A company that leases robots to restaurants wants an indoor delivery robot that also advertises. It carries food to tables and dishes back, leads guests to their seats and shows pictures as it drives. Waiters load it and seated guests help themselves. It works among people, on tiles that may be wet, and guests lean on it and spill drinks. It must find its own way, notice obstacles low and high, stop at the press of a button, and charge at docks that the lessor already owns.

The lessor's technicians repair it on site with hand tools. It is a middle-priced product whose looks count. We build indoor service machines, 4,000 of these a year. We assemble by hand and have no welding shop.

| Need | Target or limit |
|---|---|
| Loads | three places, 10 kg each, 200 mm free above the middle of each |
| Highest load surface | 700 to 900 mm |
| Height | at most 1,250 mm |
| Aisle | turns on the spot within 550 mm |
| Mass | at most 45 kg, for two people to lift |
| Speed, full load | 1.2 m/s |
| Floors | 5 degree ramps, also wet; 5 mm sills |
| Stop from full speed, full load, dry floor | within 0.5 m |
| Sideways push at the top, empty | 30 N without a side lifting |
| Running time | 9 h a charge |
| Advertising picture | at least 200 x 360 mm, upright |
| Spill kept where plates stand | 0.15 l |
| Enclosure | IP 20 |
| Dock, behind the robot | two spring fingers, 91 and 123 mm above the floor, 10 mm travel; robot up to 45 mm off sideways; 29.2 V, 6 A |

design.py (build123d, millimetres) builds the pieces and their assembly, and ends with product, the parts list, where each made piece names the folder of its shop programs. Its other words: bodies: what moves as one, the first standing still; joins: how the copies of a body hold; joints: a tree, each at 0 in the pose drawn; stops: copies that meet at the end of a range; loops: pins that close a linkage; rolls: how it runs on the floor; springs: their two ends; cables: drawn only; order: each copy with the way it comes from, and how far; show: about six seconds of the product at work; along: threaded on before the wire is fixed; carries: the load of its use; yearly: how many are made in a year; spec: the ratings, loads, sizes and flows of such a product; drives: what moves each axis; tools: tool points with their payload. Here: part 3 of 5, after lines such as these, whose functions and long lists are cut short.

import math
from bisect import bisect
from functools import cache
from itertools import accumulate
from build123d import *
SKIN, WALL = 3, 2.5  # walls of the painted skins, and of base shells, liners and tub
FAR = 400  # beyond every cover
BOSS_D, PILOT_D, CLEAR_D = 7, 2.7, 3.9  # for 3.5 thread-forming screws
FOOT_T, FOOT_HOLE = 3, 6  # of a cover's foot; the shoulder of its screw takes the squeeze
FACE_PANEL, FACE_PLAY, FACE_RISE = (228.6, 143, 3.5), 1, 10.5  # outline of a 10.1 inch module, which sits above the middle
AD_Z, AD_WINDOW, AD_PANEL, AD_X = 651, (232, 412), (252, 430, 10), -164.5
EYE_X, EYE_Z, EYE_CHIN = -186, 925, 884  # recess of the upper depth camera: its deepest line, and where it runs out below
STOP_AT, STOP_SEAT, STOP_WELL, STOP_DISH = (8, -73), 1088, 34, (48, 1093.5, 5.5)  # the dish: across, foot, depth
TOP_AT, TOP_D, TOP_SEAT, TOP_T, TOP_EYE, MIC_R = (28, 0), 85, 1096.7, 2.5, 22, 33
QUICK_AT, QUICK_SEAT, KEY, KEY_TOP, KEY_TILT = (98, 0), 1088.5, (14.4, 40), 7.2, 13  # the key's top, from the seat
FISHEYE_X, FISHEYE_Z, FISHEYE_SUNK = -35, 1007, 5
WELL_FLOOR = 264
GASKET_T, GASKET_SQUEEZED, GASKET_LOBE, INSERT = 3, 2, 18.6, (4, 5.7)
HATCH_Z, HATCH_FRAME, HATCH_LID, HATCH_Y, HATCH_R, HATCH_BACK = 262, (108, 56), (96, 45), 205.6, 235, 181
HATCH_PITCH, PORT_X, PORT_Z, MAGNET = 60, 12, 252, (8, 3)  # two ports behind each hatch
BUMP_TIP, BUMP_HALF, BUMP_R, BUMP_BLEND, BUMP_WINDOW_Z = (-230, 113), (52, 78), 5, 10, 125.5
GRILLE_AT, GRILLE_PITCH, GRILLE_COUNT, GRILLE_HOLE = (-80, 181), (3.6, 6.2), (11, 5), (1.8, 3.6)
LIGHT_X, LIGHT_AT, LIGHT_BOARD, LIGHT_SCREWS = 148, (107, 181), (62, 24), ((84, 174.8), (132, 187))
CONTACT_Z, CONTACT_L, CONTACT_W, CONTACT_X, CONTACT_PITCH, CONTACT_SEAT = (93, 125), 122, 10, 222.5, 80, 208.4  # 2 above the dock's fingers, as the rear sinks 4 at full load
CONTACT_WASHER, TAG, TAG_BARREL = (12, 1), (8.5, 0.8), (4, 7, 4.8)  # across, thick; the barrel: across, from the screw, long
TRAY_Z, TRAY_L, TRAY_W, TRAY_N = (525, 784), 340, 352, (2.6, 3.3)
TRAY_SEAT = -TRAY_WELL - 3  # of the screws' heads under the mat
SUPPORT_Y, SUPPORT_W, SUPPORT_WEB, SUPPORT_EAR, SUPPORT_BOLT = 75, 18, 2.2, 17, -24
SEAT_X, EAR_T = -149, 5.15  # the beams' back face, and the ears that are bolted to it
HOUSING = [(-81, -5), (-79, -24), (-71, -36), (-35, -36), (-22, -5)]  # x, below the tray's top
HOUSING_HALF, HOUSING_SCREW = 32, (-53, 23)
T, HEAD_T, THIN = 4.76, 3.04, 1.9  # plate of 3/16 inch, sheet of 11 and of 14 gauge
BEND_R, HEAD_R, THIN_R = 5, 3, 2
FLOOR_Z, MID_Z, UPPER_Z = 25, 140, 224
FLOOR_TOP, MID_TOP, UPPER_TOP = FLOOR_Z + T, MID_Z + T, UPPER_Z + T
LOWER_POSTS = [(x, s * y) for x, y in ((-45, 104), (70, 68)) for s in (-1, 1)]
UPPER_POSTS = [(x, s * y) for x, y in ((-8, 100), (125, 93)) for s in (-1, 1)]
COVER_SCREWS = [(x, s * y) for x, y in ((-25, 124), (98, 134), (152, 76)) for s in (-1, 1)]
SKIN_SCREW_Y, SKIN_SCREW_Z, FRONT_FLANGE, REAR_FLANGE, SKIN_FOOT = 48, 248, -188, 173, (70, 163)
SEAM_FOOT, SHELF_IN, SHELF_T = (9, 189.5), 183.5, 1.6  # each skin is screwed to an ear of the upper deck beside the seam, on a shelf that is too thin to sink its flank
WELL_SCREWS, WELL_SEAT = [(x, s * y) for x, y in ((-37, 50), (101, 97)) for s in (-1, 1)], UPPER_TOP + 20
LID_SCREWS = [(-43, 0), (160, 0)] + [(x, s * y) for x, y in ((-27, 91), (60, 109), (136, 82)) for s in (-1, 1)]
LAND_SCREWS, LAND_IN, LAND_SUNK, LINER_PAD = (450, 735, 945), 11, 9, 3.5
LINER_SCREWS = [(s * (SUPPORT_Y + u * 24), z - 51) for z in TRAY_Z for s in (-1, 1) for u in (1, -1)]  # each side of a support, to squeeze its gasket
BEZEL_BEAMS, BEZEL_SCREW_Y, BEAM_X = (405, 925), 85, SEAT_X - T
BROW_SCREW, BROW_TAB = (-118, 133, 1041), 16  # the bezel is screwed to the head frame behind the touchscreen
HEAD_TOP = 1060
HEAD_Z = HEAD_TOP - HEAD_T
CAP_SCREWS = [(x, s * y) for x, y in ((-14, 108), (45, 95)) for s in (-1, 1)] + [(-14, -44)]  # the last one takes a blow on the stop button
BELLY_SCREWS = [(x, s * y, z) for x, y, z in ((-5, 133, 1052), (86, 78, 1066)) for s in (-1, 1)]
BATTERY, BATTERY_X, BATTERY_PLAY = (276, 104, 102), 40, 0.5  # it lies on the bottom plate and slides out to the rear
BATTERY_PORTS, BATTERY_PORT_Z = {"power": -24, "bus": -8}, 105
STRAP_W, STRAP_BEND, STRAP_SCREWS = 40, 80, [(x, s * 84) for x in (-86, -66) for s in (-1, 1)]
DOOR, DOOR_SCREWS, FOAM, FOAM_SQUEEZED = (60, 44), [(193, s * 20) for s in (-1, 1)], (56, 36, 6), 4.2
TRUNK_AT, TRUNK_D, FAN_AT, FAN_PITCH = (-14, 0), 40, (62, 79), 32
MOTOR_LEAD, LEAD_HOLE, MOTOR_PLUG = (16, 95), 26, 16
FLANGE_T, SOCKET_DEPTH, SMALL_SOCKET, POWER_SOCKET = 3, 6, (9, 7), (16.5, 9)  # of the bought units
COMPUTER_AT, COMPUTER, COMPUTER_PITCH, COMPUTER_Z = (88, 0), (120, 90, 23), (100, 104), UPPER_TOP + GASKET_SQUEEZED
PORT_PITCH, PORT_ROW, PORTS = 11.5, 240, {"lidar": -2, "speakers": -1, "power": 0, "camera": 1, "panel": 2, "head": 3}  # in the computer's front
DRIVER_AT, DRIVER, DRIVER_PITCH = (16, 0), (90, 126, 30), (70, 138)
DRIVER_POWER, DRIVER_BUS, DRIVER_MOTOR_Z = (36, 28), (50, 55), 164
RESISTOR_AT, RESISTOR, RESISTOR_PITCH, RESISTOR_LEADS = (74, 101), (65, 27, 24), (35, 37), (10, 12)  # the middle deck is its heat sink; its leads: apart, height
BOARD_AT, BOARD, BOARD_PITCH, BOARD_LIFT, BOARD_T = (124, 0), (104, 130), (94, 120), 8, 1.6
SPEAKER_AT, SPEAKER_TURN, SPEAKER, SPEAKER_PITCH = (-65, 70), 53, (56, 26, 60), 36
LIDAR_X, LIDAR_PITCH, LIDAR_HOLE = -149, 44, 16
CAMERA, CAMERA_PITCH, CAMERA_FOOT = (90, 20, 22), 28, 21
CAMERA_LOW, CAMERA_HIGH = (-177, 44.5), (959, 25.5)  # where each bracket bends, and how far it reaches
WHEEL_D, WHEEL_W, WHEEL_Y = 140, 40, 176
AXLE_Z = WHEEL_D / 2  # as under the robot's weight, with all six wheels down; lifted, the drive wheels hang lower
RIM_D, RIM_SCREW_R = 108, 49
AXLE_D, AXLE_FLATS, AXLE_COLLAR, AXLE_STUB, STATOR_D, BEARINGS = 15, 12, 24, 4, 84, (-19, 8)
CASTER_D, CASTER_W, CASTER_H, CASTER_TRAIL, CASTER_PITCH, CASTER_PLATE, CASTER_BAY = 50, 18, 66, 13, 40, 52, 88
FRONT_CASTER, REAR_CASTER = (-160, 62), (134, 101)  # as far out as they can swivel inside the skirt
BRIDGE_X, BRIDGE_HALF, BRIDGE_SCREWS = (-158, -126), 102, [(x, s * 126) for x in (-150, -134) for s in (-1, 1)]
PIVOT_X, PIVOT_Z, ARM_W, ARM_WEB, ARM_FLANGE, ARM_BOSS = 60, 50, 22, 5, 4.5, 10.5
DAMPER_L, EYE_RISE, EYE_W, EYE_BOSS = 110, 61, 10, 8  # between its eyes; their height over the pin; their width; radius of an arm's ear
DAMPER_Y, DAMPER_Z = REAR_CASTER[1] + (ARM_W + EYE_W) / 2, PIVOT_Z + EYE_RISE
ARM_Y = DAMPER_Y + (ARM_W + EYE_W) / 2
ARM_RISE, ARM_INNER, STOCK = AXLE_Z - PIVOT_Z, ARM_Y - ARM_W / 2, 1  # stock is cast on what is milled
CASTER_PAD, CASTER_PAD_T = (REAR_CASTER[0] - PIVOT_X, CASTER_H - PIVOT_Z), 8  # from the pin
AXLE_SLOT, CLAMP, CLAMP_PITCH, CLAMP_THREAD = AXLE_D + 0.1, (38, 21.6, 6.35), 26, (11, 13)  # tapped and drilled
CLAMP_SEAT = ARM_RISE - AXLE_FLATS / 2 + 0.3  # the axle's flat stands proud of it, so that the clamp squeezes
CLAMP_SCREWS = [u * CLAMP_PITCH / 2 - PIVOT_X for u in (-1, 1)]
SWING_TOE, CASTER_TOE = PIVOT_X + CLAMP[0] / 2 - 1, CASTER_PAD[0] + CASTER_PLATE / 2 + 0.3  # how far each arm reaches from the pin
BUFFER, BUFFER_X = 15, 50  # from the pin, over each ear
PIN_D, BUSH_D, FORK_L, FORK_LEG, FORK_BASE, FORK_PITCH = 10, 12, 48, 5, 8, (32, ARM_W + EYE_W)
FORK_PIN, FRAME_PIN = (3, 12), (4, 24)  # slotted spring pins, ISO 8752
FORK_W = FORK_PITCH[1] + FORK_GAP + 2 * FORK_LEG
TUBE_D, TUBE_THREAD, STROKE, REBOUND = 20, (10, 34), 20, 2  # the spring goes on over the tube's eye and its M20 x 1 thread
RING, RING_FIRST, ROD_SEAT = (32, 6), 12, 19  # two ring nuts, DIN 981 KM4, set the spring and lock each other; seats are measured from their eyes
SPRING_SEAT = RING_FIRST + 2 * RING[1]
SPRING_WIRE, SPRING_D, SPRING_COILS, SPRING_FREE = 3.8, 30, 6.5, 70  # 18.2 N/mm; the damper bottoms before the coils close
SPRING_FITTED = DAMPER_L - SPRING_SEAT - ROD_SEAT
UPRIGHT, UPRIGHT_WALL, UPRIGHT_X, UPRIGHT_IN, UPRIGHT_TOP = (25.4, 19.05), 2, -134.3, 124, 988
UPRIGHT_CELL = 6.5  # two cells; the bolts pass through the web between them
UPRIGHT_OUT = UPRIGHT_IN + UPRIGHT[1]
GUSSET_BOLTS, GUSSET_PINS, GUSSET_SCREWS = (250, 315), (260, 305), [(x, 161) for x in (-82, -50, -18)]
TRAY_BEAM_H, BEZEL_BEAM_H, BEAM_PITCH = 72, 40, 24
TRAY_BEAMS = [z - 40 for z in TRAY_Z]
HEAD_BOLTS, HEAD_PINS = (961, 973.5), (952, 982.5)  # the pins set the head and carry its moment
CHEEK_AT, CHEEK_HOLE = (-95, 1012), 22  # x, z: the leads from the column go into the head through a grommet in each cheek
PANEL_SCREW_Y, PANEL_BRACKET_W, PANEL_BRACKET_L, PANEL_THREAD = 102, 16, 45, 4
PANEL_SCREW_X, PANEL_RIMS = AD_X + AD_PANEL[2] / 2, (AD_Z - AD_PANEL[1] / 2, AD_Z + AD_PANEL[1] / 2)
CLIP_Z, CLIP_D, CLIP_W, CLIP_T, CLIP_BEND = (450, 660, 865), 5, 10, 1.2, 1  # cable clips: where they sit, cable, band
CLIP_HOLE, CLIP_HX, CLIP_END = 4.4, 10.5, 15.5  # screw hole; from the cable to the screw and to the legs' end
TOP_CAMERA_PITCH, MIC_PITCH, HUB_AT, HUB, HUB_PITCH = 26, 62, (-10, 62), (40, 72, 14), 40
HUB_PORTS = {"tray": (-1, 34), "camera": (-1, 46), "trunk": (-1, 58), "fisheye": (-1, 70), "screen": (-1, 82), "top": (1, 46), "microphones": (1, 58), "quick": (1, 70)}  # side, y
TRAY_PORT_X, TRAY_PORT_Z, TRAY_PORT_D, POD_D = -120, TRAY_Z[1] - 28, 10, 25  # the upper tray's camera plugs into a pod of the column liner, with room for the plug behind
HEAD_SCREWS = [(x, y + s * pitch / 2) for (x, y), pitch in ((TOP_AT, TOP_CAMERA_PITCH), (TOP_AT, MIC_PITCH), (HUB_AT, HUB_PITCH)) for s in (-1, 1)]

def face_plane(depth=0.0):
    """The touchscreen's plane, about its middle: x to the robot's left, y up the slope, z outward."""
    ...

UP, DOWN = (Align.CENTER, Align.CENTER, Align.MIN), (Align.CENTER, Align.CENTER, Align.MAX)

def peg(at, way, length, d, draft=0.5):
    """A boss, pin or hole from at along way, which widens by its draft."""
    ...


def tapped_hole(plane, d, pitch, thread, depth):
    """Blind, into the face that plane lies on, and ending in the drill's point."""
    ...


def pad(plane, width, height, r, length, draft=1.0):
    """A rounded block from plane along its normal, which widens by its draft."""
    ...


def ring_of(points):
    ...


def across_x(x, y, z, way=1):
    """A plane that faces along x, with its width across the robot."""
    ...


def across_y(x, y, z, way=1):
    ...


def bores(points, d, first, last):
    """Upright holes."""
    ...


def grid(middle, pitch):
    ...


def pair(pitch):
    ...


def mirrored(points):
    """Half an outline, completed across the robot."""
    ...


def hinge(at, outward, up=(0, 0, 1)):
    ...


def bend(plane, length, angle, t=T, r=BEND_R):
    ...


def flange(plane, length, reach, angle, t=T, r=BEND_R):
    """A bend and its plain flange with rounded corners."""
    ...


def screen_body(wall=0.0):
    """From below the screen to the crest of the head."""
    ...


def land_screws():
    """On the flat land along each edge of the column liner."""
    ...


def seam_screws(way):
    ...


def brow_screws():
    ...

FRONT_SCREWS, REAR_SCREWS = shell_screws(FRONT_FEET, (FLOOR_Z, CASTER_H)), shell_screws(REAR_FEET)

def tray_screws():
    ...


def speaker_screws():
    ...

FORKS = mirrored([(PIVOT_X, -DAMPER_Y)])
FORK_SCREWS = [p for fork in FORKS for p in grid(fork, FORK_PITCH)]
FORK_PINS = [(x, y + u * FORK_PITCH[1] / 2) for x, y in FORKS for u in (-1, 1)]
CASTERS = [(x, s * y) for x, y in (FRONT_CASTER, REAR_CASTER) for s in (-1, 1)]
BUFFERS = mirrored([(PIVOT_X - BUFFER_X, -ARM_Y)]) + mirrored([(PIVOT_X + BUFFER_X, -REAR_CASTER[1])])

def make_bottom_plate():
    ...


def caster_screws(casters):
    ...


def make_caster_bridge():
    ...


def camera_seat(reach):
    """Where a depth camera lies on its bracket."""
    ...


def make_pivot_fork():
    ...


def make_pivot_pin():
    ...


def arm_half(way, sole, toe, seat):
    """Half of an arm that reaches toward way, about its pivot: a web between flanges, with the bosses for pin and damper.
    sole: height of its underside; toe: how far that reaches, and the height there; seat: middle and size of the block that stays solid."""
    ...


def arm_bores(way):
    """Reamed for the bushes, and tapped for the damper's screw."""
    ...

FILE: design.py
def swing_arm_casting():
    """As it leaves the die, with the axle's slot cast narrow and the clamp's holes cored."""
    sole, roof = CLAMP_SEAT - STOCK, ARM_RISE + AXLE_FLATS / 2
    slot = across_y(-PIVOT_X, 0, sole - STOCK, -1), AXLE_SLOT - 2 * STOCK, 2 * (roof - sole), 1
    with BuildPart() as casting:
        add(arm_half(-1, sole, (SWING_TOE, roof + 7), ((-PIVOT_X, ARM_RISE), (CLAMP[0] - 2, AXLE_FLATS + 2 * ARM_FLANGE))))
        add(pad(*slot, ARM_W, 1.5), mode=Mode.SUBTRACT)
        mirror(about=Plane.XZ)
        add([peg((x, 0, CLAMP_SEAT + CLAMP_THREAD[1]), (0, 0, -1), 20, 3, 1.5) for x in CLAMP_SCREWS], mode=Mode.SUBTRACT)
    return casting.part


def make_swing_arm():
    with BuildPart() as arm:
        add(swing_arm_casting())
        with Locations((-PIVOT_X, 0, CLAMP_SEAT)):  # milled
            Box(CLAMP[0] + 1, 40, 2 * STOCK, align=DOWN, mode=Mode.SUBTRACT)
        with Locations((-PIVOT_X, 0, ARM_RISE + AXLE_FLATS / 2)):  # the axle's upper flat bears on the slot's end
            Box(AXLE_SLOT, 40, AXLE_D, align=DOWN, mode=Mode.SUBTRACT)
        add([tapped_hole(Plane((x, 0, CLAMP_SEAT), z_dir=(0, 0, -1)), 5, 0.8, *CLAMP_THREAD) for x in CLAMP_SCREWS], mode=Mode.SUBTRACT)
        add(arm_bores(-1), mode=Mode.SUBTRACT)
    return arm.part


def make_axle_clamp():
    """It presses on the axle's lower flat, between the shoulders; nothing has to pass over the motor's lead."""
    with BuildPart() as clamp:
        with BuildSketch():
            RectangleRounded(*CLAMP[:2], 3)
            with GridLocations(CLAMP_PITCH, 0, 2, 1):
                Circle(2.75, mode=Mode.SUBTRACT)
        extrude(amount=CLAMP[2])
    return clamp.part


def caster_arm_casting():
    (x, z), height = CASTER_PAD, CASTER_PAD_T + STOCK
    with BuildPart() as casting:
        add(arm_half(1, z - STOCK, (CASTER_TOE, z + CASTER_PAD_T + 4), ((x, z), (CASTER_PLATE + 6, 2 * CASTER_PAD_T))))
        add(pad(across_y(x, -ARM_W / 4, z - STOCK + height / 2, -1), CASTER_PLATE, height - 0.4, 1.5, (CASTER_PLATE - ARM_W / 2) / 2, -1))
        mirror(about=Plane.XZ)
    return casting.part


def make_caster_arm():
    x, z = CASTER_PAD
    with BuildPart() as arm:
        add(caster_arm_casting())
        with Locations((x, 0, z)):  # milled for the caster's plate
            Box(CASTER_PLATE + 1, 2 * CASTER_PLATE, 2 * STOCK, align=DOWN, mode=Mode.SUBTRACT)
        add(bores(caster_screws([(x, 0)]), 5, z, z + 2 * CASTER_PAD_T) + arm_bores(1), mode=Mode.SUBTRACT)
    return arm.part


def make_spring():
    with BuildPart() as spring:
        with BuildSketch():
            Circle(SPRING_D / 2)
            Circle(SPRING_D / 2 - SPRING_WIRE, mode=Mode.SUBTRACT)
        extrude(amount=SPRING_FITTED)
    return spring.part


# ======== Column frame ========
def beam_bolts(beams):
    return [z + u * BEAM_PITCH / 2 for z in beams for u in (-1, 1)]


def make_upright():
    with BuildPart() as upright:
        with BuildSketch(Plane.XY.offset(UPPER_TOP)):
            RectangleRounded(*UPRIGHT, 1)
            with GridLocations(UPRIGHT[0] - 2 * UPRIGHT_WALL - UPRIGHT_CELL, 0, 2, 1):
                RectangleRounded(UPRIGHT_CELL, UPRIGHT[1] - 2 * UPRIGHT_WALL, 1, mode=Mode.SUBTRACT)
        extrude(amount=UPRIGHT_TOP - UPPER_TOP)
        add([peg((0, -15, z), (0, 1, 0), 30, d, 0) for z, d in upright_holes()], mode=Mode.SUBTRACT)
    return upright.part


def upright_holes():
    return [(z, 5.5) for z in (*GUSSET_BOLTS, *beam_bolts(TRAY_BEAMS), *beam_bolts(BEZEL_BEAMS), *HEAD_BOLTS)] + [(z, 3.3) for z in CLIP_Z] + [(z, FRAME_PIN[0]) for z in GUSSET_PINS + HEAD_PINS]


def make_gusset(hand):
    """Ties the foot of an upright back to the deck, over the lidar's slot."""
    first, last, knee = GUSSET_SCREWS[0][0] - 10, GUSSET_SCREWS[-1][0] + 10, UPPER_TOP + T + BEND_R
    front, top = UPRIGHT_X - 11, GUSSET_BOLTS[1] + 12
    with BuildPart() as gusset:
        with BuildSketch(Plane.XZ.offset(-UPRIGHT_OUT)) as wall:
            Polygon((front, knee), (last, knee), (last, 253), (first + 10, 257), (UPRIGHT_X + 14, top), (front, top), align=None)
            fillet(wall.vertices().filter_by(lambda v: v.Y > knee + 1), 5)
        extrude(amount=-T)
        add(flange(hinge(((first + last) / 2, UPRIGHT_OUT, knee), (0, 0, -1), (0, 1, 0)), last - first, 17.5, 90))
        add([peg((UPRIGHT_X, UPRIGHT_OUT, z), (0, 1, 0), T, 5, 0) for z in GUSSET_BOLTS] + bores(GUSSET_SCREWS, 5.5, UPPER_TOP, knee), mode=Mode.SUBTRACT)
        add([peg((UPRIGHT_X, UPRIGHT_OUT, z), (0, 1, 0), T, FRAME_PIN[0], 0) for z in GUSSET_PINS], mode=Mode.SUBTRACT)
        if hand < 0:
            mirror(about=Plane.XZ, mode=Mode.REPLACE)
    return gusset.part


def beam(height, holes, tongue=0.0, notch=0.0):
    """A cross member about z = 0, folded back between the uprights. holes: y, z, diameter."""
    half = UPRIGHT_IN - T - BEND_R
    with BuildPart() as member:
        with BuildSketch(Plane.YZ.offset(BEAM_X)):
            Rectangle(2 * half, height)
            if tongue:
                RectangleRounded(CAMERA_PITCH + 22, tongue, 5, align=(Align.CENTER, Align.MIN))
            if notch:  # for the lead of a tray's camera
                with Locations((0, height / 2)):
                    SlotOverall(notch, 18, rotation=90, mode=Mode.SUBTRACT)
        extrude(amount=T)
        for s in (-1, 1):
            add(flange(hinge((BEAM_X, s * half, 0), (0, s, 0), (1, 0, 0)), height, UPRIGHT_X + 9 - BEAM_X - T - BEND_R, 90))
            add([peg((UPRIGHT_X, s * UPRIGHT_IN, z), (0, -s, 0), T, 5, 0) for z in beam_bolts([0])], mode=Mode.SUBTRACT)
            add([peg((BEAM_X, s * y, z), (1, 0, 0), T, d, 0) for y, z, d in holes], mode=Mode.SUBTRACT)
    return member.part


def make_tray_beam():
    up = TRAY_Z[0] - TRAY_BEAMS[0]
    return beam(TRAY_BEAM_H, [(SUPPORT_Y - SUPPORT_EAR, up + SUPPORT_BOLT, 5), (SUPPORT_Y + SUPPORT_EAR, up + SUPPORT_BOLT, 5),
                              *((y, z - TRAY_BEAMS[0], 4) for y, z in LINER_SCREWS[2:4])], notch=60)


def make_bezel_beam():
    seat = CAMERA_HIGH[0] + CAMERA_FOOT - BEZEL_BEAMS[1]
    brackets = [(PANEL_SCREW_Y, u * (BEZEL_BEAMS[1] - PANEL_RIMS[1] - PANEL_BRACKET_L), 4) for u in (-1, 1)]  # one pair serves above the panel, the other below
    return beam(BEZEL_BEAM_H, [(BEZEL_SCREW_Y, 0, CLEAR_D), (CAMERA_PITCH / 2, seat, 4), *brackets], tongue=seat + 8)


def make_panel_bracket():
    """Its leg lies on the back of a bezel beam, and its flange on the panel's rim, which is z = 0."""
    knee = -THIN - THIN_R
    with BuildPart() as bracket:
        with BuildSketch(Plane.YZ.offset(SEAT_X)) as leg:
            with Locations((0, knee)):
                Rectangle(PANEL_BRACKET_W, PANEL_BRACKET_L + knee + 6, align=(Align.CENTER, Align.MAX))
            fillet(leg.vertices().group_by(Axis.Y)[0], 3)
            with Locations((0, -PANEL_BRACKET_L)):
                Circle(2.25, mode=Mode.SUBTRACT)
        extrude(amount=THIN)
        add(flange(hinge((SEAT_X, 0, knee), (0, 0, 1), (1, 0, 0)), PANEL_BRACKET_W, SEAT_X - THIN_R - AD_X - 0.5, -90, THIN, THIN_R))
        add(bores([(PANEL_SCREW_X, 0)], 3.4, -THIN, 0), mode=Mode.SUBTRACT)
    return bracket.part


def make_head_frame():
    half, first, last = UPRIGHT_IN - HEAD_T - HEAD_R, -100, -15
    brow, low, high = BROW_SCREW[0] + HEAD_T + HEAD_R, BROW_SCREW[2] - BROW_TAB / 2, BROW_SCREW[2] + BROW_TAB / 2
    with BuildPart() as frame:
        with BuildSketch(Plane.XY.offset(HEAD_Z)) as plan:
            Polygon(*mirrored([(first, -half), (last, -half), (54, -103), (66, -30)]), align=None)
            fillet(plan.vertices().filter_by(lambda v: v.X > 0), 6)
            with Locations((-62, 0)):
                SlotOverall(164, 36, rotation=90, mode=Mode.SUBTRACT)
        extrude(amount=HEAD_T)
        for s in (-1, 1):
            add(bend(hinge(((first + last) / 2, s * half, HEAD_Z), (0, s, 0)), last - first, -90, HEAD_T, HEAD_R))
            knee, foot = HEAD_Z - HEAD_R, HEAD_PINS[0] - 6
            with BuildSketch(Plane.XZ.offset(-s * UPRIGHT_IN)) as cheek:
                Polygon((first, knee), (brow, high), (brow, low - 8), (UPRIGHT_X - 11, 998), (UPRIGHT_X - 11, foot), (UPRIGHT_X + 12, foot), (last, knee - 12), (last, knee), align=None)
                fillet(cheek.vertices().filter_by(lambda v: v.Y < high - 1), 4)
                with Locations(CHEEK_AT):
                    Circle(CHEEK_HOLE / 2, mode=Mode.SUBTRACT)
            extrude(amount=s * HEAD_T)
            tab = hinge((brow, s * (UPRIGHT_IN - HEAD_T), BROW_SCREW[2]), (-1, 0, 0), (0, s, 0))
            add(flange(tab, BROW_TAB, BROW_SCREW[1] + 7 - UPRIGHT_IN - HEAD_R, 90, HEAD_T, HEAD_R))
            add(peg(brow_screws()[s > 0], (1, 0, 0), HEAD_T, CLEAR_D, 0), mode=Mode.SUBTRACT)
            add([peg((UPRIGHT_X, s * UPRIGHT_IN, z), (0, -s, 0), HEAD_T, d, 0) for heights, d in ((HEAD_BOLTS, 5.5), (HEAD_PINS, FRAME_PIN[0])) for z in heights], mode=Mode.SUBTRACT)
        for points, d in ((CAP_SCREWS, CLEAR_D), ([STOP_AT], 34), (HEAD_SCREWS, 3.4)):
            add(bores(points, d, HEAD_Z, HEAD_TOP), mode=Mode.SUBTRACT)
    return frame.part

# ======== Circuit boards ========
def make_power_board():
    with BuildPart() as board:
        with BuildSketch():
            RectangleRounded(*BOARD, 3)
            with GridLocations(*BOARD_PITCH, 2, 2):
                Circle(1.6, mode=Mode.SUBTRACT)
        extrude(amount=BOARD_T)
    return board.part


LIGHT_HOLES = [(y - LIGHT_AT[0], s * (z - LIGHT_AT[1])) for y, z in LIGHT_SCREWS for s in (-1, 1)]  # two pairs: one board serves both sides


def make_light_board():
    with BuildPart() as board:
        with BuildSketch():
            RectangleRounded(*LIGHT_BOARD, 2)
            with Locations(LIGHT_HOLES):
                Circle(1.6, mode=Mode.SUBTRACT)
        extrude(amount=BOARD_T)
    return board.part


# ======== Standard parts ========
HEADS = {"ISO7380": {4: (7.6, 2.2), 5: (9.5, 2.75), 6: (10.5, 3.3)}, "ISO7045": {3: (5.6, 2.4)}, "TAPPING": {2.9: (5.5, 2.4), 3.5: (6.6, 2.9), 4.2: (8, 3.5)}}


def turned(*profile):
    """A round part from its half section (r, z)."""
    with BuildPart() as part:
        with BuildSketch(Plane.XZ):
            Polygon(*profile, align=None)
        revolve(axis=Axis.Z)
    return part.part


def sleeve(bore, d, first, last):
    return turned((bore / 2, first), (d / 2, first), (d / 2, last), (bore / 2, last))


@cache
def make_screw(standard):
    kind, size = standard.split()
    d, length = map(float, size.lstrip("M").split("x"))
    (head, height), (tip, run) = HEADS[kind][d], (0.1 * d, 0.8 * d) if kind == "TAPPING" else (0.4 * d, 0.12 * d)
    with BuildPart() as screw:
        add(turned((0, -length), (tip, -length), (d / 2, run - length), (d / 2, 0), (0, 0)))
        Cylinder(head / 2, height, align=UP)
        fillet(screw.edges().group_by(Axis.Z)[-1], (0.85 if kind == "ISO7380" else 0.5) * height)
        with BuildSketch(Plane.XY.offset(height)):
            if kind == "ISO7380":
                RegularPolygon(0.31 * d, 6, major_radius=False)
            else:
                Rectangle(0.9 * d, 0.2 * d)
                Rectangle(0.2 * d, 0.9 * d)
        extrude(amount=-0.55 * height, mode=Mode.SUBTRACT)
    return screw.part


def make_nut(d, flats, height):
    with BuildPart() as nut:
        with BuildSketch():
            RegularPolygon(flats / 2, 6, major_radius=False, rotation=30)
            Circle(d / 2, mode=Mode.SUBTRACT)
        extrude(amount=height)
    return nut.part


def make_lock_nut(d, flats, height, overall):
    with BuildPart() as nut:
        add(make_nut(d, flats, height))
        add(turned((d / 2, height), (0.47 * flats, height), (0.4 * flats, overall), (d / 2, overall)))
    return nut.part


def make_spring_pin(d, length):
    """As driven in, from z = 0 down."""
    with BuildPart() as pin:
        Cylinder(d / 2, length, align=DOWN)
        chamfer(pin.edges().filter_by(GeomType.CIRCLE), 0.1 * d)
        Cylinder(0.3 * d, length, align=DOWN, mode=Mode.SUBTRACT)
        Box(d, 0.12 * d, length, align=(Align.MIN, Align.CENTER, Align.MAX), mode=Mode.SUBTRACT)
    return pin.part


def make_foot_screw(shoulder):
    """Its head bears on z = 0, and its shoulder on the plate under the foot."""
    with BuildPart() as screw:
        add(turned((0, -shoulder - 5), (1.6, -shoulder - 5), (2, -shoulder - 4.6), (2, -shoulder), (2.75, -shoulder), (2.75, 0), (4.25, 0), (4.25, 2), (3.85, 2.4), (0, 2.4)))
        with BuildSketch(Plane.XY.offset(2.4)):
            RegularPolygon(1.25, 6, major_radius=False)
        extrude(amount=-2, mode=Mode.SUBTRACT)
    return screw.part


def make_ring_tag():
    """Its lead leaves along y."""
    across, start, length = TAG_BARREL
    with BuildPart() as tag:
        with BuildSketch():
            Circle(TAG[0] / 2)
            Rectangle(0.85 * across, start + 0.6, align=(Align.CENTER, Align.MIN))
            Circle(2.15, mode=Mode.SUBTRACT)
        extrude(amount=TAG[1])
        with BuildSketch(across_y(0, start, across / 2)):
            Circle(across / 2)
            Circle(across / 2 - TAG[1], mode=Mode.SUBTRACT)
        extrude(amount=length)
    return tag.part


def make_ring_nut():
    with BuildPart() as nut:
        with BuildSketch():
            Circle(RING[0] / 2)
            Circle(TUBE_D / 2, mode=Mode.SUBTRACT)
            with PolarLocations(RING[0] / 2, 4):  # for a hook spanner
                Rectangle(4, 4, mode=Mode.SUBTRACT)
        extrude(amount=RING[1])
    return nut.part


def make_clip_band():
    r, b = CLIP_D / 2 + CLIP_T / 2, CLIP_BEND + CLIP_T / 2  # to the middle of the band: the loop, the upper leg's bend
    zl, zu = r + CLIP_T / 2, 1.5 * CLIP_T + 0.2
    fall = math.asin((zl - zu - b) / (r + b))
    xb = (r + b) * math.cos(fall)
    deg = math.degrees(fall)
    with BuildPart() as band:
        with BuildLine(Plane.XZ) as path:
            Line((CLIP_END, CLIP_T / 2), (0, CLIP_T / 2))
            CenterArc((0, zl), r, -90, -270 - deg)
            CenterArc((xb, zu + b), b, 180 - deg, 90 + deg)
            Line((xb, zu), (CLIP_END, zu))
        with BuildSketch(Plane(origin=(CLIP_END, 0, CLIP_T / 2), x_dir=(0, 1, 0), z_dir=(-1, 0, 0))):
            Rectangle(CLIP_W, CLIP_T)
        sweep(path=path.line)
        with Locations((CLIP_HX, 0)):
            Cylinder(CLIP_HOLE / 2, 10, mode=Mode.SUBTRACT)
        fillet(band.edges().filter_by(Axis.Z).group_by(Axis.X)[-1], 0.4 * CLIP_W)  # the legs' rounded ends
    return band.part


def make_standoff(d, flats, length, stud):
    with BuildPart() as standoff:
        with BuildSketch():
            RegularPolygon(flats / 2, 6, major_radius=False, rotation=30)
        extrude(amount=length)
        Cylinder(d / 2, stud, align=DOWN)
        with Locations((0, 0, length)):
            Hole(d / 2, 2 * d)
    return standoff.part


def make_shoulder_screw():
    with BuildPart() as screw:
        add(turned((0, -11), (2.4, -11), (3, -10.4), (3, -2.6), (2.3, -2.6), (2.3, 0), (4, 0), (4, EYE_W), (6.5, EYE_W), (6.5, EYE_W + 5), (6, EYE_W + 5.5), (0, EYE_W + 5.5)))
        with BuildSketch(Plane.XY.offset(EYE_W + 5.5)):
            RegularPolygon(2, 6, major_radius=False)
        extrude(amount=-3.3, mode=Mode.SUBTRACT)
    return screw.part


def make_clip():
    with BuildPart() as clip:
        with BuildSketch():
            Circle(8)
            Circle(4, mode=Mode.SUBTRACT)
            Rectangle(10, 7, align=(Align.MIN, Align.CENTER), mode=Mode.SUBTRACT)
        extrude(amount=1)
    return clip.part


def make_bush():
    return turned((PIN_D / 2, -9), (BUSH_D / 2 - 0.45, -9), (BUSH_D / 2, -8.2), (BUSH_D / 2, 0), (9, 0), (9, 1), (PIN_D / 2 + 0.3, 1), (PIN_D / 2, 0.7))


def make_buffer_stud():
    return turned((0, -6), (2, -6), (2, 0), (BUFFER / 2, 0), (BUFFER / 2, 1.5), (0, 1.5))


def make_buffer():
    return turned((0, 1.5), (BUFFER / 2, 1.5), (BUFFER / 2, BUFFER - 1), (BUFFER / 2 - 1, BUFFER), (0, BUFFER))


def make_magnet():
    return turned((0, 0), (MAGNET[0] / 2, 0), (MAGNET[0] / 2, MAGNET[1]), (0, MAGNET[1]))


def make_grommet(hole, barb, panel=T):
    bore, groove, lip = hole / 2 - 4, hole / 2, hole / 2 + 2
    return turned((bore, -2), (groove + barb - 1.5, -2), (groove + barb, 0), (groove, 0), (groove, panel), (lip, panel), (lip, panel + 2), (bore, panel + 2))


def make_lead_seal():
    """It is slit, and oversize, so that its hole squeezes it shut round the lidar's lead; it stands on the deck at z = 0."""
    r = LIDAR_HOLE / 2 + 0.8
    return turned((1.5, -4.5), (r - 1.3, -4.5), (r, -3), (r, 0), (r + 2.2, 0), (r + 1.2, 1.5), (3, 2.5), (1.5, 2.5))


def make_port_plug():
    """The panel's front is z = 0."""
    with BuildPart() as plug:
        add(turned((0, 0), (6.9, 0), (6.9, -9), (7.5, -9), (8.5, -WALL - 0.4), (8.05, -WALL), (8.05, 0), (10, 0), (10, 1.2), (0, 1.5)))
        with Locations((0, 0, -0.8)):
            with PolarLocations(8, 6):
                Box(4, 1.8, 9, align=DOWN, mode=Mode.SUBTRACT)
    return plug.part


def make_motor_axle():
    """Its flats lie in the arm's clamp, between the collar and a round stub."""
    (inner, outer), r, collar = BEARINGS, AXLE_D / 2, ARM_Y + ARM_W / 2 - WHEEL_Y
    end = collar - ARM_W - AXLE_STUB
    with BuildPart() as axle:
        add(turned((3.5, end), (r - 0.8, end), (r, end + 0.8), (r, collar), (AXLE_COLLAR / 2, collar), (AXLE_COLLAR / 2, inner - 0.5),
                   (9.5, inner - 0.5), (9.5, inner), (r, inner), (r, inner + 9), (9, inner + 9), (9, outer), (r, outer), (r, outer + 9), (0, outer + 9), (0, 0), (3.5, 0)))
        with Locations((0, 0, collar)):
            with GridLocations(0, AXLE_FLATS + 4, 1, 2):
                Box(AXLE_D, 4, ARM_W + 0.2, align=DOWN, mode=Mode.SUBTRACT)
    return axle.part


@cache
def make_motor_stator():
    with BuildPart() as stator:
        with BuildSketch(Plane.XY.offset(-8)):
            Circle(STATOR_D / 2)
            Circle(STATOR_D / 2 - 2, mode=Mode.SUBTRACT)
            with PolarLocations(STATOR_D / 2, 18, 10):
                Rectangle(8, 2, mode=Mode.SUBTRACT)
            with PolarLocations(31, 18):
                Rectangle(20, 4.5)
            Circle(22)
            Circle(9, mode=Mode.SUBTRACT)
        extrude(amount=14)
    return stator.part


def make_motor_winding():
    with BuildPart() as winding:
        add(sleeve(48, STATOR_D - 8, -12, 10))
        add(make_motor_stator(), mode=Mode.SUBTRACT)
    return winding.part


def make_motor_encoder():
    return sleeve(48, 72, 10, 12)


def make_motor_magnets():
    with BuildPart() as magnets:
        add(sleeve(STATOR_D + 1, STATOR_D + 7, -10, 8))
        with PolarLocations(STATOR_D / 2, 20):
            Box(5, 1, 30, mode=Mode.SUBTRACT)
    return magnets.part


def make_motor_rim():
    seat, back, bore = BEARINGS[0], -WHEEL_W / 2, STATOR_D / 2 + 3.5
    return turned((13, back), (RIM_D / 2, back), (RIM_D / 2, 16), (bore, 16), (bore, back + 3), (20, back + 3), (20, seat + 9), (16, seat + 9), (16, seat), (13, seat))


def make_motor_cover():
    seat = BEARINGS[1]
    with BuildPart() as cover:
        add(turned((0, 19), (0, seat + 9.8), (13, seat + 9.8), (13, seat + 9), (16, seat + 9), (16, seat), (20, seat), (20, 16), (RIM_D / 2, 16), (RIM_D / 2, 18), (RIM_D / 2 - 1, 19)))
        with Locations((0, 0, 19)):
            with PolarLocations(RIM_SCREW_R, 6):
                Cone(3.5, 2.5, 1.8, align=UP)
    return cover.part


def make_tyre():
    with BuildPart() as tyre:
        add(sleeve(RIM_D, WHEEL_D, -WHEEL_W / 2, WHEEL_W / 2))
        fillet(tyre.edges().filter_by(GeomType.CIRCLE).group_by(SortBy.RADIUS)[-1], 8)
    return tyre.part


# ======== Damper, one sealed unit. Each half is drawn about its own eye ========
TUBE_TOP, GLAND = DAMPER_L - ROD_SEAT - 3 - STROKE, 4


def damper_end(*profile):
    with BuildPart() as end:
        add(turned((0, 5), (4.5, 5), *profile))
        Cylinder(7.5, EYE_W - 0.4, rotation=(90, 0, 0))
        Cylinder(4.05, EYE_W, rotation=(90, 0, 0), mode=Mode.SUBTRACT)
    return end.part


def make_damper_tube():
    r, foot = TUBE_D / 2, TUBE_THREAD[0]
    return damper_end((4.5, foot), (r, foot), (r, TUBE_TOP), (3.05, TUBE_TOP), (3.05, TUBE_TOP - GLAND), (r - 2, TUBE_TOP - GLAND), (r - 2, foot + 3), (0, foot + 3))


def make_damper_rod():
    seat, spigot, piston, r = SPRING_D / 2 + 0.5, SPRING_D / 2 - SPRING_WIRE - 0.2, DAMPER_L - TUBE_TOP + GLAND + REBOUND, TUBE_D / 2 - 2.05
    return damper_end((4.5, ROD_SEAT - 3), (seat, ROD_SEAT - 3), (seat, ROD_SEAT), (spigot, ROD_SEAT), (spigot, ROD_SEAT + 3), (3, ROD_SEAT + 3),
                      (3, piston), (r, piston), (r, piston + 5), (0, piston + 5))


# ======== Caster, about the top of its plate. The wheel trails at -x ========
CASTER_AXLE = (-CASTER_TRAIL, 0, CASTER_D / 2 - CASTER_H)


def make_caster_plate():
    with BuildPart() as plate:
        with BuildSketch():
            RectangleRounded(CASTER_PLATE, CASTER_PLATE, 5)
            with GridLocations(CASTER_PITCH, CASTER_PITCH, 2, 2):
                Circle(2.75, mode=Mode.SUBTRACT)
        extrude(amount=-2)
        add(turned((0, -2), (14, -2), (17, -5.6), (4, -5.6), (4, -12.2), (6, -12.2), (4.5, -13.8), (0, -13.8)))  # ball race and king pin
    return plate.part


def make_caster_fork():
    gap = CASTER_W + 3
    with BuildPart() as fork:
        with BuildSketch(Plane.YZ):
            with Locations((0, -10 - CASTER_H)):
                RectangleRounded(gap + 4, 2 * CASTER_H, 4)
                RectangleRounded(gap, 2 * CASTER_H - 4, 2, mode=Mode.SUBTRACT)
        extrude(amount=CASTER_D, both=True)
        with BuildSketch(Plane.XZ):
            Polygon((-18, -10), (CASTER_AXLE[0] - 7, CASTER_AXLE[2]), (CASTER_AXLE[0] - 3, CASTER_AXLE[2] - 5), (CASTER_AXLE[0] + 5, CASTER_AXLE[2] - 5), (18, -16), (18, -10), align=None)
        extrude(amount=gap, both=True, mode=Mode.INTERSECT)
        add(turned((0, -5.8), (17, -5.8), (18, -10), (0, -10)))
        Cylinder(4.1, 26, mode=Mode.SUBTRACT)
        with Locations(CASTER_AXLE):
            Cylinder(3, gap + 7, rotation=(90, 0, 0))
    return fork.part


def make_caster_wheel():
    with BuildPart() as wheel:
        with Locations(Location(CASTER_AXLE, (90, 0, 0))):
            Cylinder(CASTER_D / 2, CASTER_W)
            fillet(wheel.edges().filter_by(GeomType.CIRCLE), 4)
            with Locations((0, 0, -CASTER_W / 2), (0, 0, CASTER_W / 2)):
                Cylinder(CASTER_D / 2 - 8, 3, mode=Mode.SUBTRACT)
            Cylinder(7, CASTER_W + 2.6)
            Cylinder(3.1, 2 * CASTER_W, mode=Mode.SUBTRACT)
    return wheel.part


def socket(plane, size=SMALL_SOCKET):
    """A keyed socket, sunk into the face that plane lies on."""
    w, h = size[0] / 2, size[1] / 2
    outline = [(-w, -h), (w, -h), (w, h - 1.5), (w - 1.5, h), (1.5 - w, h), (-w, h - 1.5)]
    return Solid.extrude(Face(ring_of([plane.from_local_coords(p) for p in outline])), plane.z_dir * -SOCKET_DEPTH)


def make_battery():
    with BuildPart() as battery:
        Box(*BATTERY, align=UP)
        fillet(battery.edges(), 4)
        for name, size in (("power", POWER_SOCKET), ("bus", SMALL_SOCKET)):
            add(socket(across_x(BATTERY[0] / 2, BATTERY_PORTS[name], BATTERY_PORT_Z - FLOOR_TOP), size), mode=Mode.SUBTRACT)
    return battery.part


def make_foam_pad():
    """At its free thickness."""
    with BuildPart() as foam:
        Box(*FOAM, align=DOWN)
    return foam.part


def flanged_case(size, pitch, sockets):
    """An aluminium case with cooling fins, on a foot with four holes."""
    with BuildPart() as case:
        with BuildSketch():
            RectangleRounded(size[0], pitch[1] + 12, 3)
            with GridLocations(*pitch, 2, 2):
                Circle(2.25, mode=Mode.SUBTRACT)
        extrude(amount=FLANGE_T)
        Box(*size, align=UP)
        with Locations((0, 0, size[2])):
            with GridLocations(0, 7, 1, 5):
                Box(size[0], 4.5, 8, mode=Mode.SUBTRACT)
        add(sockets, mode=Mode.SUBTRACT)
    return case.part


def motor_socket(plane):
    """Round, with a key."""
    return Solid.extrude(plane * (Face(Wire.make_circle(MOTOR_PLUG / 2 + 0.1)) - Face.make_rect(2, 2).moved(Location((MOTOR_PLUG / 2, 0)))).face(), plane.z_dir * -SOCKET_DEPTH)


def make_motor_driver():
    on_top = [socket(Plane((x - DRIVER_AT[0], y, DRIVER[2])), size) for (x, y), size in ((DRIVER_POWER, POWER_SOCKET), (DRIVER_BUS, SMALL_SOCKET))]
    motors = [motor_socket(across_y(MOTOR_LEAD[0] - DRIVER_AT[0], s * DRIVER[1] / 2, DRIVER_MOTOR_Z - MID_TOP, s)) for s in (-1, 1)]
    return flanged_case(DRIVER, DRIVER_PITCH, on_top + motors)


def make_brake_resistor():
    apart, z = RESISTOR_LEADS
    return flanged_case(RESISTOR, RESISTOR_PITCH, [peg((-RESISTOR[0] / 2, y, z), (1, 0, 0), 3, 3.2, 0) for _, y in pair(apart)])


def make_computer():
    row = [socket(across_x(-COMPUTER[0] / 2, k * PORT_PITCH, PORT_ROW - COMPUTER_Z, -1)) for k in PORTS.values()]
    fan = socket(across_y(FAN_AT[0] + 8 - COMPUTER_AT[0], COMPUTER[1] / 2, UPPER_TOP + 8 - COMPUTER_Z), (7, 5))
    with BuildPart() as computer:
        add(flanged_case(COMPUTER, COMPUTER_PITCH, [*row, fan]))
        with GridLocations(*COMPUTER_PITCH, 2, 2):  # its feet set the gasket's squeeze
            add(sleeve(4.5, 8, -GASKET_SQUEEZED, 0))
    return computer.part


def make_fan_frame():
    with BuildPart() as frame:
        with BuildSketch():
            RectangleRounded(40, 40, 3.4)
            Circle(18.7, mode=Mode.SUBTRACT)
            with GridLocations(FAN_PITCH, FAN_PITCH, 2, 2):
                Circle(1.75, mode=Mode.SUBTRACT)
        extrude(amount=10)
        Cylinder(10.5, 2, align=UP)
        with PolarLocations(14.5, 3, -90):
            Box(10, 3.8, 2, align=UP)
    return frame.part


def make_fan_rotor():
    with BuildPart() as rotor:
        with Locations((0, 0, 6)):
            Cylinder(10.5, 7.2)
            with PolarLocations(13.5, 7):
                Box(7.6, 8.6, 0.8, rotation=(40, 0, 0))
    return rotor.part


def taps(points, d, depth):
    """Tapped holes in the underside of a unit."""
    return bores(points, d, 0, depth)


SPEAKER_HOLES = [(u * SPEAKER_PITCH / 2, 0) for u in (-1, 1)]


def make_speaker():
    with BuildPart() as speaker:
        Box(*SPEAKER, align=UP)
        fillet(speaker.edges().filter_by(Axis.Y), 3)
        with Locations(across_y(0, SPEAKER[1] / 2, GRILLE_AT[1] - MID_TOP)):
            Cone(7, 19, 6, align=DOWN, mode=Mode.SUBTRACT)
        add(taps(SPEAKER_HOLES, 4, 8), mode=Mode.SUBTRACT)
    return speaker.part


def make_lidar():
    """It hangs from the upper deck, whose underside is z = 0."""
    with BuildPart() as lidar:
        with BuildSketch():
            RectangleRounded(60, 60, 8)
        extrude(amount=-31)
        add(turned((0, -31), (27, -31), (27, -44), (25, -45), (25, -59), (24, -60), (0, -60)))
        add(bores(grid((0, 0), (LIDAR_PITCH,) * 2), 4, -8, 0), mode=Mode.SUBTRACT)
    return lidar.part


def make_depth_camera():
    """It looks along +z from z = 0."""
    with BuildPart() as camera:
        with BuildSketch():
            RectangleRounded(*CAMERA[:2], 6)
        extrude(amount=-CAMERA[2])
        with Locations((-28, 0), (-10, 0), (8, 0), (28, 0)):
            Hole(3.5, 0.8)
        add([peg((u * CAMERA_PITCH / 2, -CAMERA[1] / 2, -CAMERA[2] / 2), (0, 1, 0), 6, 3, 0) for u in (-1, 1)], mode=Mode.SUBTRACT)
    return camera.part


# Side holes in the top and bottom of the module's steel rim, outside its viewing area: where each starts, and its way
PANEL_HOLES = [((s * PANEL_SCREW_Y, u * AD_PANEL[1] / 2, -AD_PANEL[2] / 2), (0, -u, 0)) for u in (-1, 1) for s in (-1, 1)]


def make_ad_panel():
    """The screen lies on z = 0 and faces +z."""
    with BuildPart() as panel:
        Box(*AD_PANEL, align=DOWN)
        fillet(panel.edges().group_by(Axis.Z)[-1].filter_by(Axis.Y), 1.5)
        add([peg(at, way, PANEL_THREAD, 3, 0) for at, way in PANEL_HOLES], mode=Mode.SUBTRACT)
    return panel.part


def make_touchscreen():
    """Its cover glass follows the face and lies on z = 0."""
    face = screen_body(SKIN / 2) & face_plane() * Face.make_rect(FAR, FAR)
    with BuildPart() as screen:
        extrude(face_plane().to_local_coords(face.faces()[0]), 1.5, dir=(0, 0, 1))
        with BuildSketch():
            with Locations((0, FACE_RISE)):
                RectangleRounded(*FACE_PANEL[:2], 1)
        extrude(amount=-FACE_PANEL[2])
    return screen.part


def make_top_camera():
    with BuildPart() as camera:
        Box(24, TOP_CAMERA_PITCH + 10, 16, align=UP)
        add(turned((0, 16), (7, 16), (7, 28), (10, 28), (10, 35), (7, 35), (7, 34), (0, 34)))
        add(taps(pair(TOP_CAMERA_PITCH), 3, 6), mode=Mode.SUBTRACT)
    return camera.part


def make_microphones():
    height = TOP_SEAT - WALL - 3.5 - HEAD_TOP
    with BuildPart() as array:
        add(sleeve(2 * MIC_R - 14, 2 * MIC_R + 8, height, height + BOARD_T))
        with Locations(pair(MIC_PITCH)):
            Cylinder(3.5, height, align=UP)
        with Locations((0, 0, height + BOARD_T)):
            with PolarLocations(MIC_R, 6):
                Cylinder(2.5, 1.5, align=UP)
        add(taps(pair(MIC_PITCH), 3, 6), mode=Mode.SUBTRACT)
    return array.part


def make_hub():
    with BuildPart() as hub:
        Box(*HUB, align=UP)
        fillet(hub.edges().filter_by(Axis.Z), 2)
        add(taps(pair(HUB_PITCH), 3, 6), mode=Mode.SUBTRACT)
        add([socket(across_x(way * HUB[0] / 2, y - HUB_AT[1], 8, way)) for way, y in HUB_PORTS.values()], mode=Mode.SUBTRACT)
    return hub.part


def make_fisheye():
    """It sits on z = 0 and looks down."""
    with BuildPart() as camera:
        Box(20, 20, 10, align=UP)
        Cylinder(6, 9, align=DOWN)
        fillet(camera.edges().group_by(Axis.Z)[0], 3)
    return camera.part


def make_tray_socket():
    """It takes a plug at each end. The panel's front is z = 0."""
    r = TRAY_PORT_D / 2
    return turned((0, -6), (r - 1.5, -6), (r - 1.5, -10), (r, -10), (r, 0), (r + 1.5, 0), (r + 1.5, 1.5), (r - 1.5, 1.5), (r - 1.5, -4), (0, -4))


def make_stop_body():
    """The panel's front is z = 0, as for the other buttons."""
    with BuildPart() as body:
        add(turned((0, -28), (7.5, -28), (7.5, -9.5), (8, -9.5), (8, 0), (10, 0), (10, 5), (6.7, 5), (6.7, -5), (0, -5)))
        with Locations((0, 0, -28)):
            with GridLocations(8, 8, 2, 2):
                Box(2.8, 0.5, 6, align=DOWN)
    return body.part


def make_stop_head():
    with BuildPart() as head:
        add(turned((0, 0), (6.55, 0), (6.55, 10), (15, 10), (15, 24.5), (14, 25.5), (0, 25.5)))
        with PolarLocations(16.4, 14):
            Cylinder(2, 60, mode=Mode.SUBTRACT)
    return head.part


def make_button_body(d, depth):
    with BuildPart() as body:
        add(turned((0, -depth), (d / 2 - 1, -depth), (d / 2 - 1, -d), (d / 2, -d), (d / 2, 0), (d / 2 + 1, 0), (d / 2 + 1, d / 8 - 0.7), (d / 2 + 0.3, d / 8),
                   (0.375 * d + 0.1, d / 8), (0.375 * d + 0.1, -d / 4), (0, -d / 4)))
        with Locations((-d / 5, 0, -depth), (d / 5, 0, -depth)):
            Box(0.5, 2.5, 5, align=DOWN)
    return body.part


def make_button(d):
    return turned((0, -1), (0.375 * d, -1), (0.375 * d, d / 8), (0.375 * d - 0.3, d / 8 + 0.3), (0, d / 8 + 0.3))


def make_charge_socket():
    """The panel's back is z = 0."""
    with BuildPart() as socket:
        add(turned((0, -7.5), (8, -7.5), (8, -2.5), (9.5, -2.5), (9.5, 0), (8, 0), (8, 11.5), (6.6, 11.5), (6.6, 1), (0, 1)))
        with Locations((0, 0, -12)):
            with PolarLocations(3.8, 3):
                Cylinder(1, 21.5, align=UP)
    return socket.part


# ======== Places. Of two copies, the first is the left or the front one ========
SIDES = (-1, 1)
PLUS_X, MINUS_X, PLUS_Z, MINUS_Z = (1, 0, 0), (-1, 0, 0), (0, 0, 1), (0, 0, -1)
BOARD_Z, CLAMP_Z = MID_TOP + BOARD_LIFT, AXLE_Z - AXLE_FLATS / 2 - CLAMP[2]
FISHEYES = [(HOUSING_SCREW[0], 0, TRAY_Z[1] + HOUSING[2][1] + FISHEYE_SUNK + WALL), (FISHEYE_X, 0, FISHEYE_Z + FISHEYE_SUNK + WALL)]


def facing(at, way):
    """A place whose z points along way."""
    return Plane(at, (1, 0, 0) if way[0] == 0 else (0, way[0], 0), way).location


def at_height(points, z):
    return [Location((x, y, z)) for x, y in points]


def down(points, z):
    """Screws that go in from above, with their heads on z."""
    return at_height(points, z)


def up(points, z):
    return [facing((x, y, z), MINUS_Z) for x, y in points]


def wheel_place(s):
    return facing((0, s * WHEEL_Y, AXLE_Z), (0, s, 0))


def damper_place(s, way, run=0.0):
    """From the damper's front eye (-1) or its rear one (1), run along toward the other."""
    return Plane((PIVOT_X + way * (DAMPER_L / 2 - run), s * DAMPER_Y, DAMPER_Z), PLUS_Z, (-way, 0, 0)).location


def caster_place(x, y):
    """Trailing, as when the robot drives ahead."""
    return Location((x, y, CASTER_H), (0, 0, 180))


def hatch_place(s):
    return Plane((0, 0, HATCH_Z), (-s, 0, 0), (0, s, 0)).location


def port_place(s, u, out=0.0):
    """The front (-1) or the rear port (1) behind a hatch."""
    return hatch_place(s) * Location((-s * u * PORT_X, PORT_Z - HATCH_Z, HATCH_BACK + out))


def light_place(s):
    return Plane((LIGHT_X - BOARD_T, s * LIGHT_AT[0], LIGHT_AT[1]), (0, s, 0), PLUS_X).location


BRACKETS = [(Plane((CAMERA_LOW[0], 0, CASTER_H + T), (0, 1, 0), PLUS_Z).location, CAMERA_LOW[1]),
            (Plane((BEAM_X, 0, CAMERA_HIGH[0]), (0, 1, 0), MINUS_X).location, CAMERA_HIGH[1])]
CAMERAS = [place * camera_seat(reach) for place, reach in BRACKETS]
# Each pane is bonded to the inside of a wall that slopes at 45 degrees, behind its window
PANES = [Plane((BUMP_TIP[0] + BUMP_WINDOW_Z - BUMP_TIP[1] + 1.4 * WALL, 0, BUMP_WINDOW_Z), (0, 1, 0), (1, 0, -1)).location,
         Plane((EYE_X - 10 + 1.4 * SKIN, 0, EYE_Z + 10), (0, 1, 0), (1, 0, 1)).location]
TRAY_PORT = facing((TRAY_PORT_X, 0, TRAY_PORT_Z), PLUS_X)
PANEL_BRACKETS = [Location((0, s * PANEL_SCREW_Y, z), (turn, 0, 0)) for z, turn in zip(PANEL_RIMS, (0, 180)) for s in SIDES]
CONTACT_SEATS = [Plane((CONTACT_SEAT, s * CONTACT_PITCH / 2, z), (0, -1, 0), MINUS_X).location for z in CONTACT_Z for s in SIDES]
TAGGED = (0, 3)  # one screw of each contact takes its lead's ring tag
STOP, QUICK = Location((*STOP_AT, STOP_SEAT)), Location((*QUICK_AT, QUICK_SEAT))
CLIPS = [facing((UPRIGHT_X, s * UPRIGHT_OUT, z), (0, s, 0)) for s in SIDES for z in CLIP_Z]
COLUMN_BOLTS = beam_bolts((BEZEL_BEAMS[0], *TRAY_BEAMS, BEZEL_BEAMS[1]))

FOOT_SCREW, SHELF_SCREW = (f"flat-head shoulder screw M4 x 5, shoulder 5.5 x {t}, hexagon socket, sizes of DIN 923" for t in (FOOT_T, SHELF_T))
SHOULDERS = {FOOT_SCREW: FOOT_T, SHELF_SCREW: SHELF_T}
# Screws: their standard, and where each head bears
SCREWS = {
    "Caster screw": ("ISO7380 M5x8", up(caster_screws(CASTERS[:2]), CASTER_H - 2)),
    "Rear caster screw": ("ISO7380 M5x10", up(caster_screws(CASTERS[2:]), CASTER_H - 2)),
    "Clamp screw": ("ISO7380 M5x16", up([(u * CLAMP_PITCH / 2, s * ARM_Y) for s in SIDES for u in SIDES], CLAMP_Z)),
    "Bridge screw": ("ISO7380 M5x10", up(BRIDGE_SCREWS, FLOOR_Z)),
    "Fork screw": ("ISO7380 M6x12", up(FORK_SCREWS, FLOOR_Z)),
    "Strap screw": ("ISO7380 M4x6", down(STRAP_SCREWS, FLOOR_TOP + THIN)),
    "Door screw": ("ISO7380 M4x6", down(DOOR_SCREWS, FLOOR_TOP + THIN)),
    "Foot screw": (FOOT_SCREW, down(mirrored([SKIN_FOOT]), UPPER_TOP + FOOT_T)),
    "Shelf screw": (SHELF_SCREW, down(seam_screws(1) + seam_screws(-1), UPPER_TOP + SHELF_T)),
    "Clip screw": ("TAPPING 4.2x13", [place * Location((0, 0, 2 * CLIP_T + 0.2)) for place in CLIPS]),
    "Post screw": ("ISO7380 M6x12", up(LOWER_POSTS, FLOOR_Z) + down(LOWER_POSTS, MID_TOP) + up(UPPER_POSTS, MID_Z) + down(UPPER_POSTS, UPPER_TOP)),
    "Speaker screw": ("ISO7380 M4x10", up(speaker_screws(), MID_Z)),
    "Case screw": ("ISO7380 M4x8", down(grid(DRIVER_AT, DRIVER_PITCH) + grid(RESISTOR_AT, RESISTOR_PITCH), MID_TOP + FLANGE_T)),
    "Computer screw": ("ISO7380 M4x10", down(grid(COMPUTER_AT, COMPUTER_PITCH), COMPUTER_Z + FLANGE_T)),
    "Board screw": ("ISO7045 M3x6", down(grid(BOARD_AT, BOARD_PITCH), BOARD_Z + BOARD_T)),
    "Bracket screw": ("ISO7380 M4x8", [place * Location((u * CAMERA_PITCH / 2, -CAMERA_FOOT, HEAD_T)) for place, _ in BRACKETS for u in SIDES]),
    "Camera screw": ("ISO7045 M3x8", [c * facing((u * CAMERA_PITCH / 2, -CAMERA[1] / 2 - HEAD_T, -CAMERA[2] / 2), (0, -1, 0)) for c in CAMERAS for u in SIDES]),
    "Contact screw": ("ISO7380 M4x6", [seat * Location((0, 0, CONTACT_WASHER[1] + TAG[1] * (k in TAGGED))) for k, seat in enumerate(CONTACT_SEATS)]),
    "Shell screw": (FOOT_SCREW, [facing((x, y, z - FOOT_T), MINUS_Z) for x, y, z in FRONT_SCREWS + REAR_SCREWS]),
    "Light screw": ("TAPPING 2.9x9.5", [facing((LIGHT_X - BOARD_T, s * y, z), MINUS_X) for s in SIDES for y, z in LIGHT_SCREWS]),
    "Deck screw": ("TAPPING 3.5x16", down(COVER_SCREWS, UPPER_TOP)),
    "Lidar screw": ("ISO7380 M4x10", down(grid((LIDAR_X, 0), (LIDAR_PITCH,) * 2), UPPER_TOP)),
    "Fan screw": ("ISO7045 M3x16", down(grid(FAN_AT, (FAN_PITCH,) * 2), UPPER_TOP + 10)),
    "Skin screw": ("TAPPING 3.5x16", [facing((x - way * T, s * SKIN_SCREW_Y, SKIN_SCREW_Z), (-way, 0, 0)) for way, x in ((-1, FRONT_FLANGE), (1, REAR_FLANGE)) for s in SIDES]),
    "Gusset screw": ("ISO7380 M5x10", down(mirrored(GUSSET_SCREWS), UPPER_TOP + T)),
    "Gusset bolt": ("ISO7380 M5x25", [facing((UPRIGHT_X, s * UPRIGHT_IN, z), (0, -s, 0)) for s in SIDES for z in GUSSET_BOLTS]),
    "Beam bolt": ("ISO7380 M5x25", [facing((UPRIGHT_X, s * UPRIGHT_OUT, z), (0, s, 0)) for s in SIDES for z in COLUMN_BOLTS]),
    "Head bolt": ("ISO7380 M5x30", [facing((UPRIGHT_X, s * UPRIGHT_OUT, z), (0, s, 0)) for s in SIDES for z in HEAD_BOLTS]),
    "Head screw": ("ISO7045 M3x8", up(HEAD_SCREWS, HEAD_Z)),
    "Panel screw": ("ISO7045 M3x5", [place * facing((PANEL_SCREW_X, 0, -THIN), MINUS_Z) for place in PANEL_BRACKETS]),
    "Panel bracket screw": ("ISO7380 M4x6", [place * facing((SEAT_X + THIN, 0, -PANEL_BRACKET_L), PLUS_X) for place in PANEL_BRACKETS]),
    "Bezel screw": ("TAPPING 3.5x16", [facing((SEAT_X, s * BEZEL_SCREW_Y, z), PLUS_X) for z in BEZEL_BEAMS for s in SIDES]
                    + [facing((x + HEAD_T, y, z), PLUS_X) for x, y, z in brow_screws()]),
    "Cap screw": ("TAPPING 3.5x16", up(CAP_SCREWS, HEAD_Z)),
    "Hatch screw": ("ISO7380 M4x8", [hatch_place(s) * Location((u * HATCH_PITCH / 2, 0, HATCH_BACK + WALL)) for s in SIDES for u in SIDES]),
    "Well screw": ("ISO7380 M4x8", down(WELL_SCREWS, WELL_SEAT + WALL)),
    "Lid screw": ("ISO7045 M3x6", down(LID_SCREWS, WELL_FLOOR - WALL)),
    "Belly screw": ("TAPPING 3.5x16", [facing(p, MINUS_Z) for p in BELLY_SCREWS]),
    "Land screw": ("TAPPING 3.5x16", [facing(p - Vector(LAND_SUNK - WALL, 0, 0), PLUS_X) for p in land_screws()]),

    "Liner screw": ("ISO7380 M4x8", [facing((SEAT_X + LINER_PAD, y, z), PLUS_X) for y, z in LINER_SCREWS]),
    "Support bolt": ("ISO7380 M5x10", [facing((SEAT_X + EAR_T + 0.12, s * SUPPORT_Y + u * SUPPORT_EAR, z + SUPPORT_BOLT), PLUS_X) for z in TRAY_Z for s in SIDES for u in SIDES]),
    "Tray screw": ("ISO7380 M4x12", [p for z in TRAY_Z for p in down(tray_screws()[0], z + TRAY_SEAT)]),
    "Housing screw": ("TAPPING 3.5x16", down(tray_screws()[1], TRAY_Z[1] + TRAY_SEAT)),
}


def screws(name):
    standard, places = SCREWS[name]
    return each(places, make_foot_screw(SHOULDERS[standard]) if standard in SHOULDERS else make_screw(standard))


def each(places, piece):
    return [place * piece for place in places]


if __name__ == "__main__":
    wheels, casters, hatches = [wheel_place(s) for s in SIDES], [caster_place(*c) for c in CASTERS], [hatch_place(s) for s in SIDES]
    swing_arms, caster_arms = ([(PIVOT_X, s * y) for s in SIDES] for y in (ARM_Y, REAR_CASTER[1]))
    bearings = [w * Location((0, 0, z)) for w in wheels for z in BEARINGS]
    assembly = Compound(children=[
        Location() * make_bottom_plate(),  # Bottom plate-1
        Location() * make_caster_bridge(),  # Caster bridge-1
        *each(casters, make_caster_plate()),  # Caster plate
        *each(casters, make_caster_fork()),  # Caster fork
        *each(casters, make_caster_wheel()),  # Caster wheel
        *each(at_height(FORKS, FLOOR_TOP), make_pivot_fork()),  # Pivot fork
        *each(up(FORK_PINS, FLOOR_Z), make_spring_pin(*FORK_PIN)),  # Fork pin
        *each([facing((x, y + s * FORK_W / 2, PIVOT_Z), (0, s, 0)) for s, (x, y) in zip(SIDES, FORKS)], make_pivot_pin()),  # Pivot pin
        *each([Plane((x, y - s * (FORK_W / 2 + 0.25), PIVOT_Z), MINUS_Z, (0, -s, 0)).location for s, (x, y) in zip(SIDES, FORKS)], make_clip()),  # Pin clip
        *each(at_height(swing_arms, PIVOT_Z), make_swing_arm()),  # Swing arm
        *each(at_height(caster_arms, PIVOT_Z), make_caster_arm()),  # Caster arm
        *each([facing((x, y + u * ARM_W / 2, PIVOT_Z), (0, u, 0)) for x, y in swing_arms + caster_arms for u in SIDES], make_bush()),  # Arm bush
        *each(at_height(pair(2 * ARM_Y), CLAMP_Z), make_axle_clamp()),  # Axle clamp
        *each(up(BUFFERS, MID_Z), make_buffer_stud()),  # Buffer stud
        *each(up(BUFFERS, MID_Z), make_buffer()),  # Buffer
        *each([damper_place(s, -1) for s in SIDES], make_damper_tube()),  # Damper tube
        *each([damper_place(s, 1) for s in SIDES], make_damper_rod()),  # Damper rod
        *each([damper_place(s, -1, SPRING_SEAT) for s in SIDES], make_spring()),  # Spring
        *each([damper_place(s, -1, RING_FIRST + k * RING[1]) for s in SIDES for k in (1, 0)], make_ring_nut()),  # Spring nut
        *each([facing((PIVOT_X + u * DAMPER_L / 2, s * (DAMPER_Y - u * EYE_W / 2), DAMPER_Z), (0, u * s, 0)) for u in SIDES for s in SIDES], make_shoulder_screw()),  # Damper screw
        *each(wheels, make_motor_axle()),  # Motor axle
        *each(wheels, make_motor_stator()),  # Motor stator
        *each(wheels, make_motor_winding()),  # Motor winding
        *each(wheels, make_motor_encoder()),  # Motor encoder
        *each(bearings, sleeve(AXLE_D, 20.4, 0, 9)),  # Motor bearing inner ring
        *each(bearings, sleeve(20.5, 32, 0, 9)),  # Motor bearing outer ring
        *each(wheels, make_motor_magnets()),  # Motor magnets
        *each(wheels, make_motor_rim()),  # Motor rim
        *each(wheels, make_motor_cover()),  # Motor cover
        *each(wheels, make_tyre()),  # Tyre
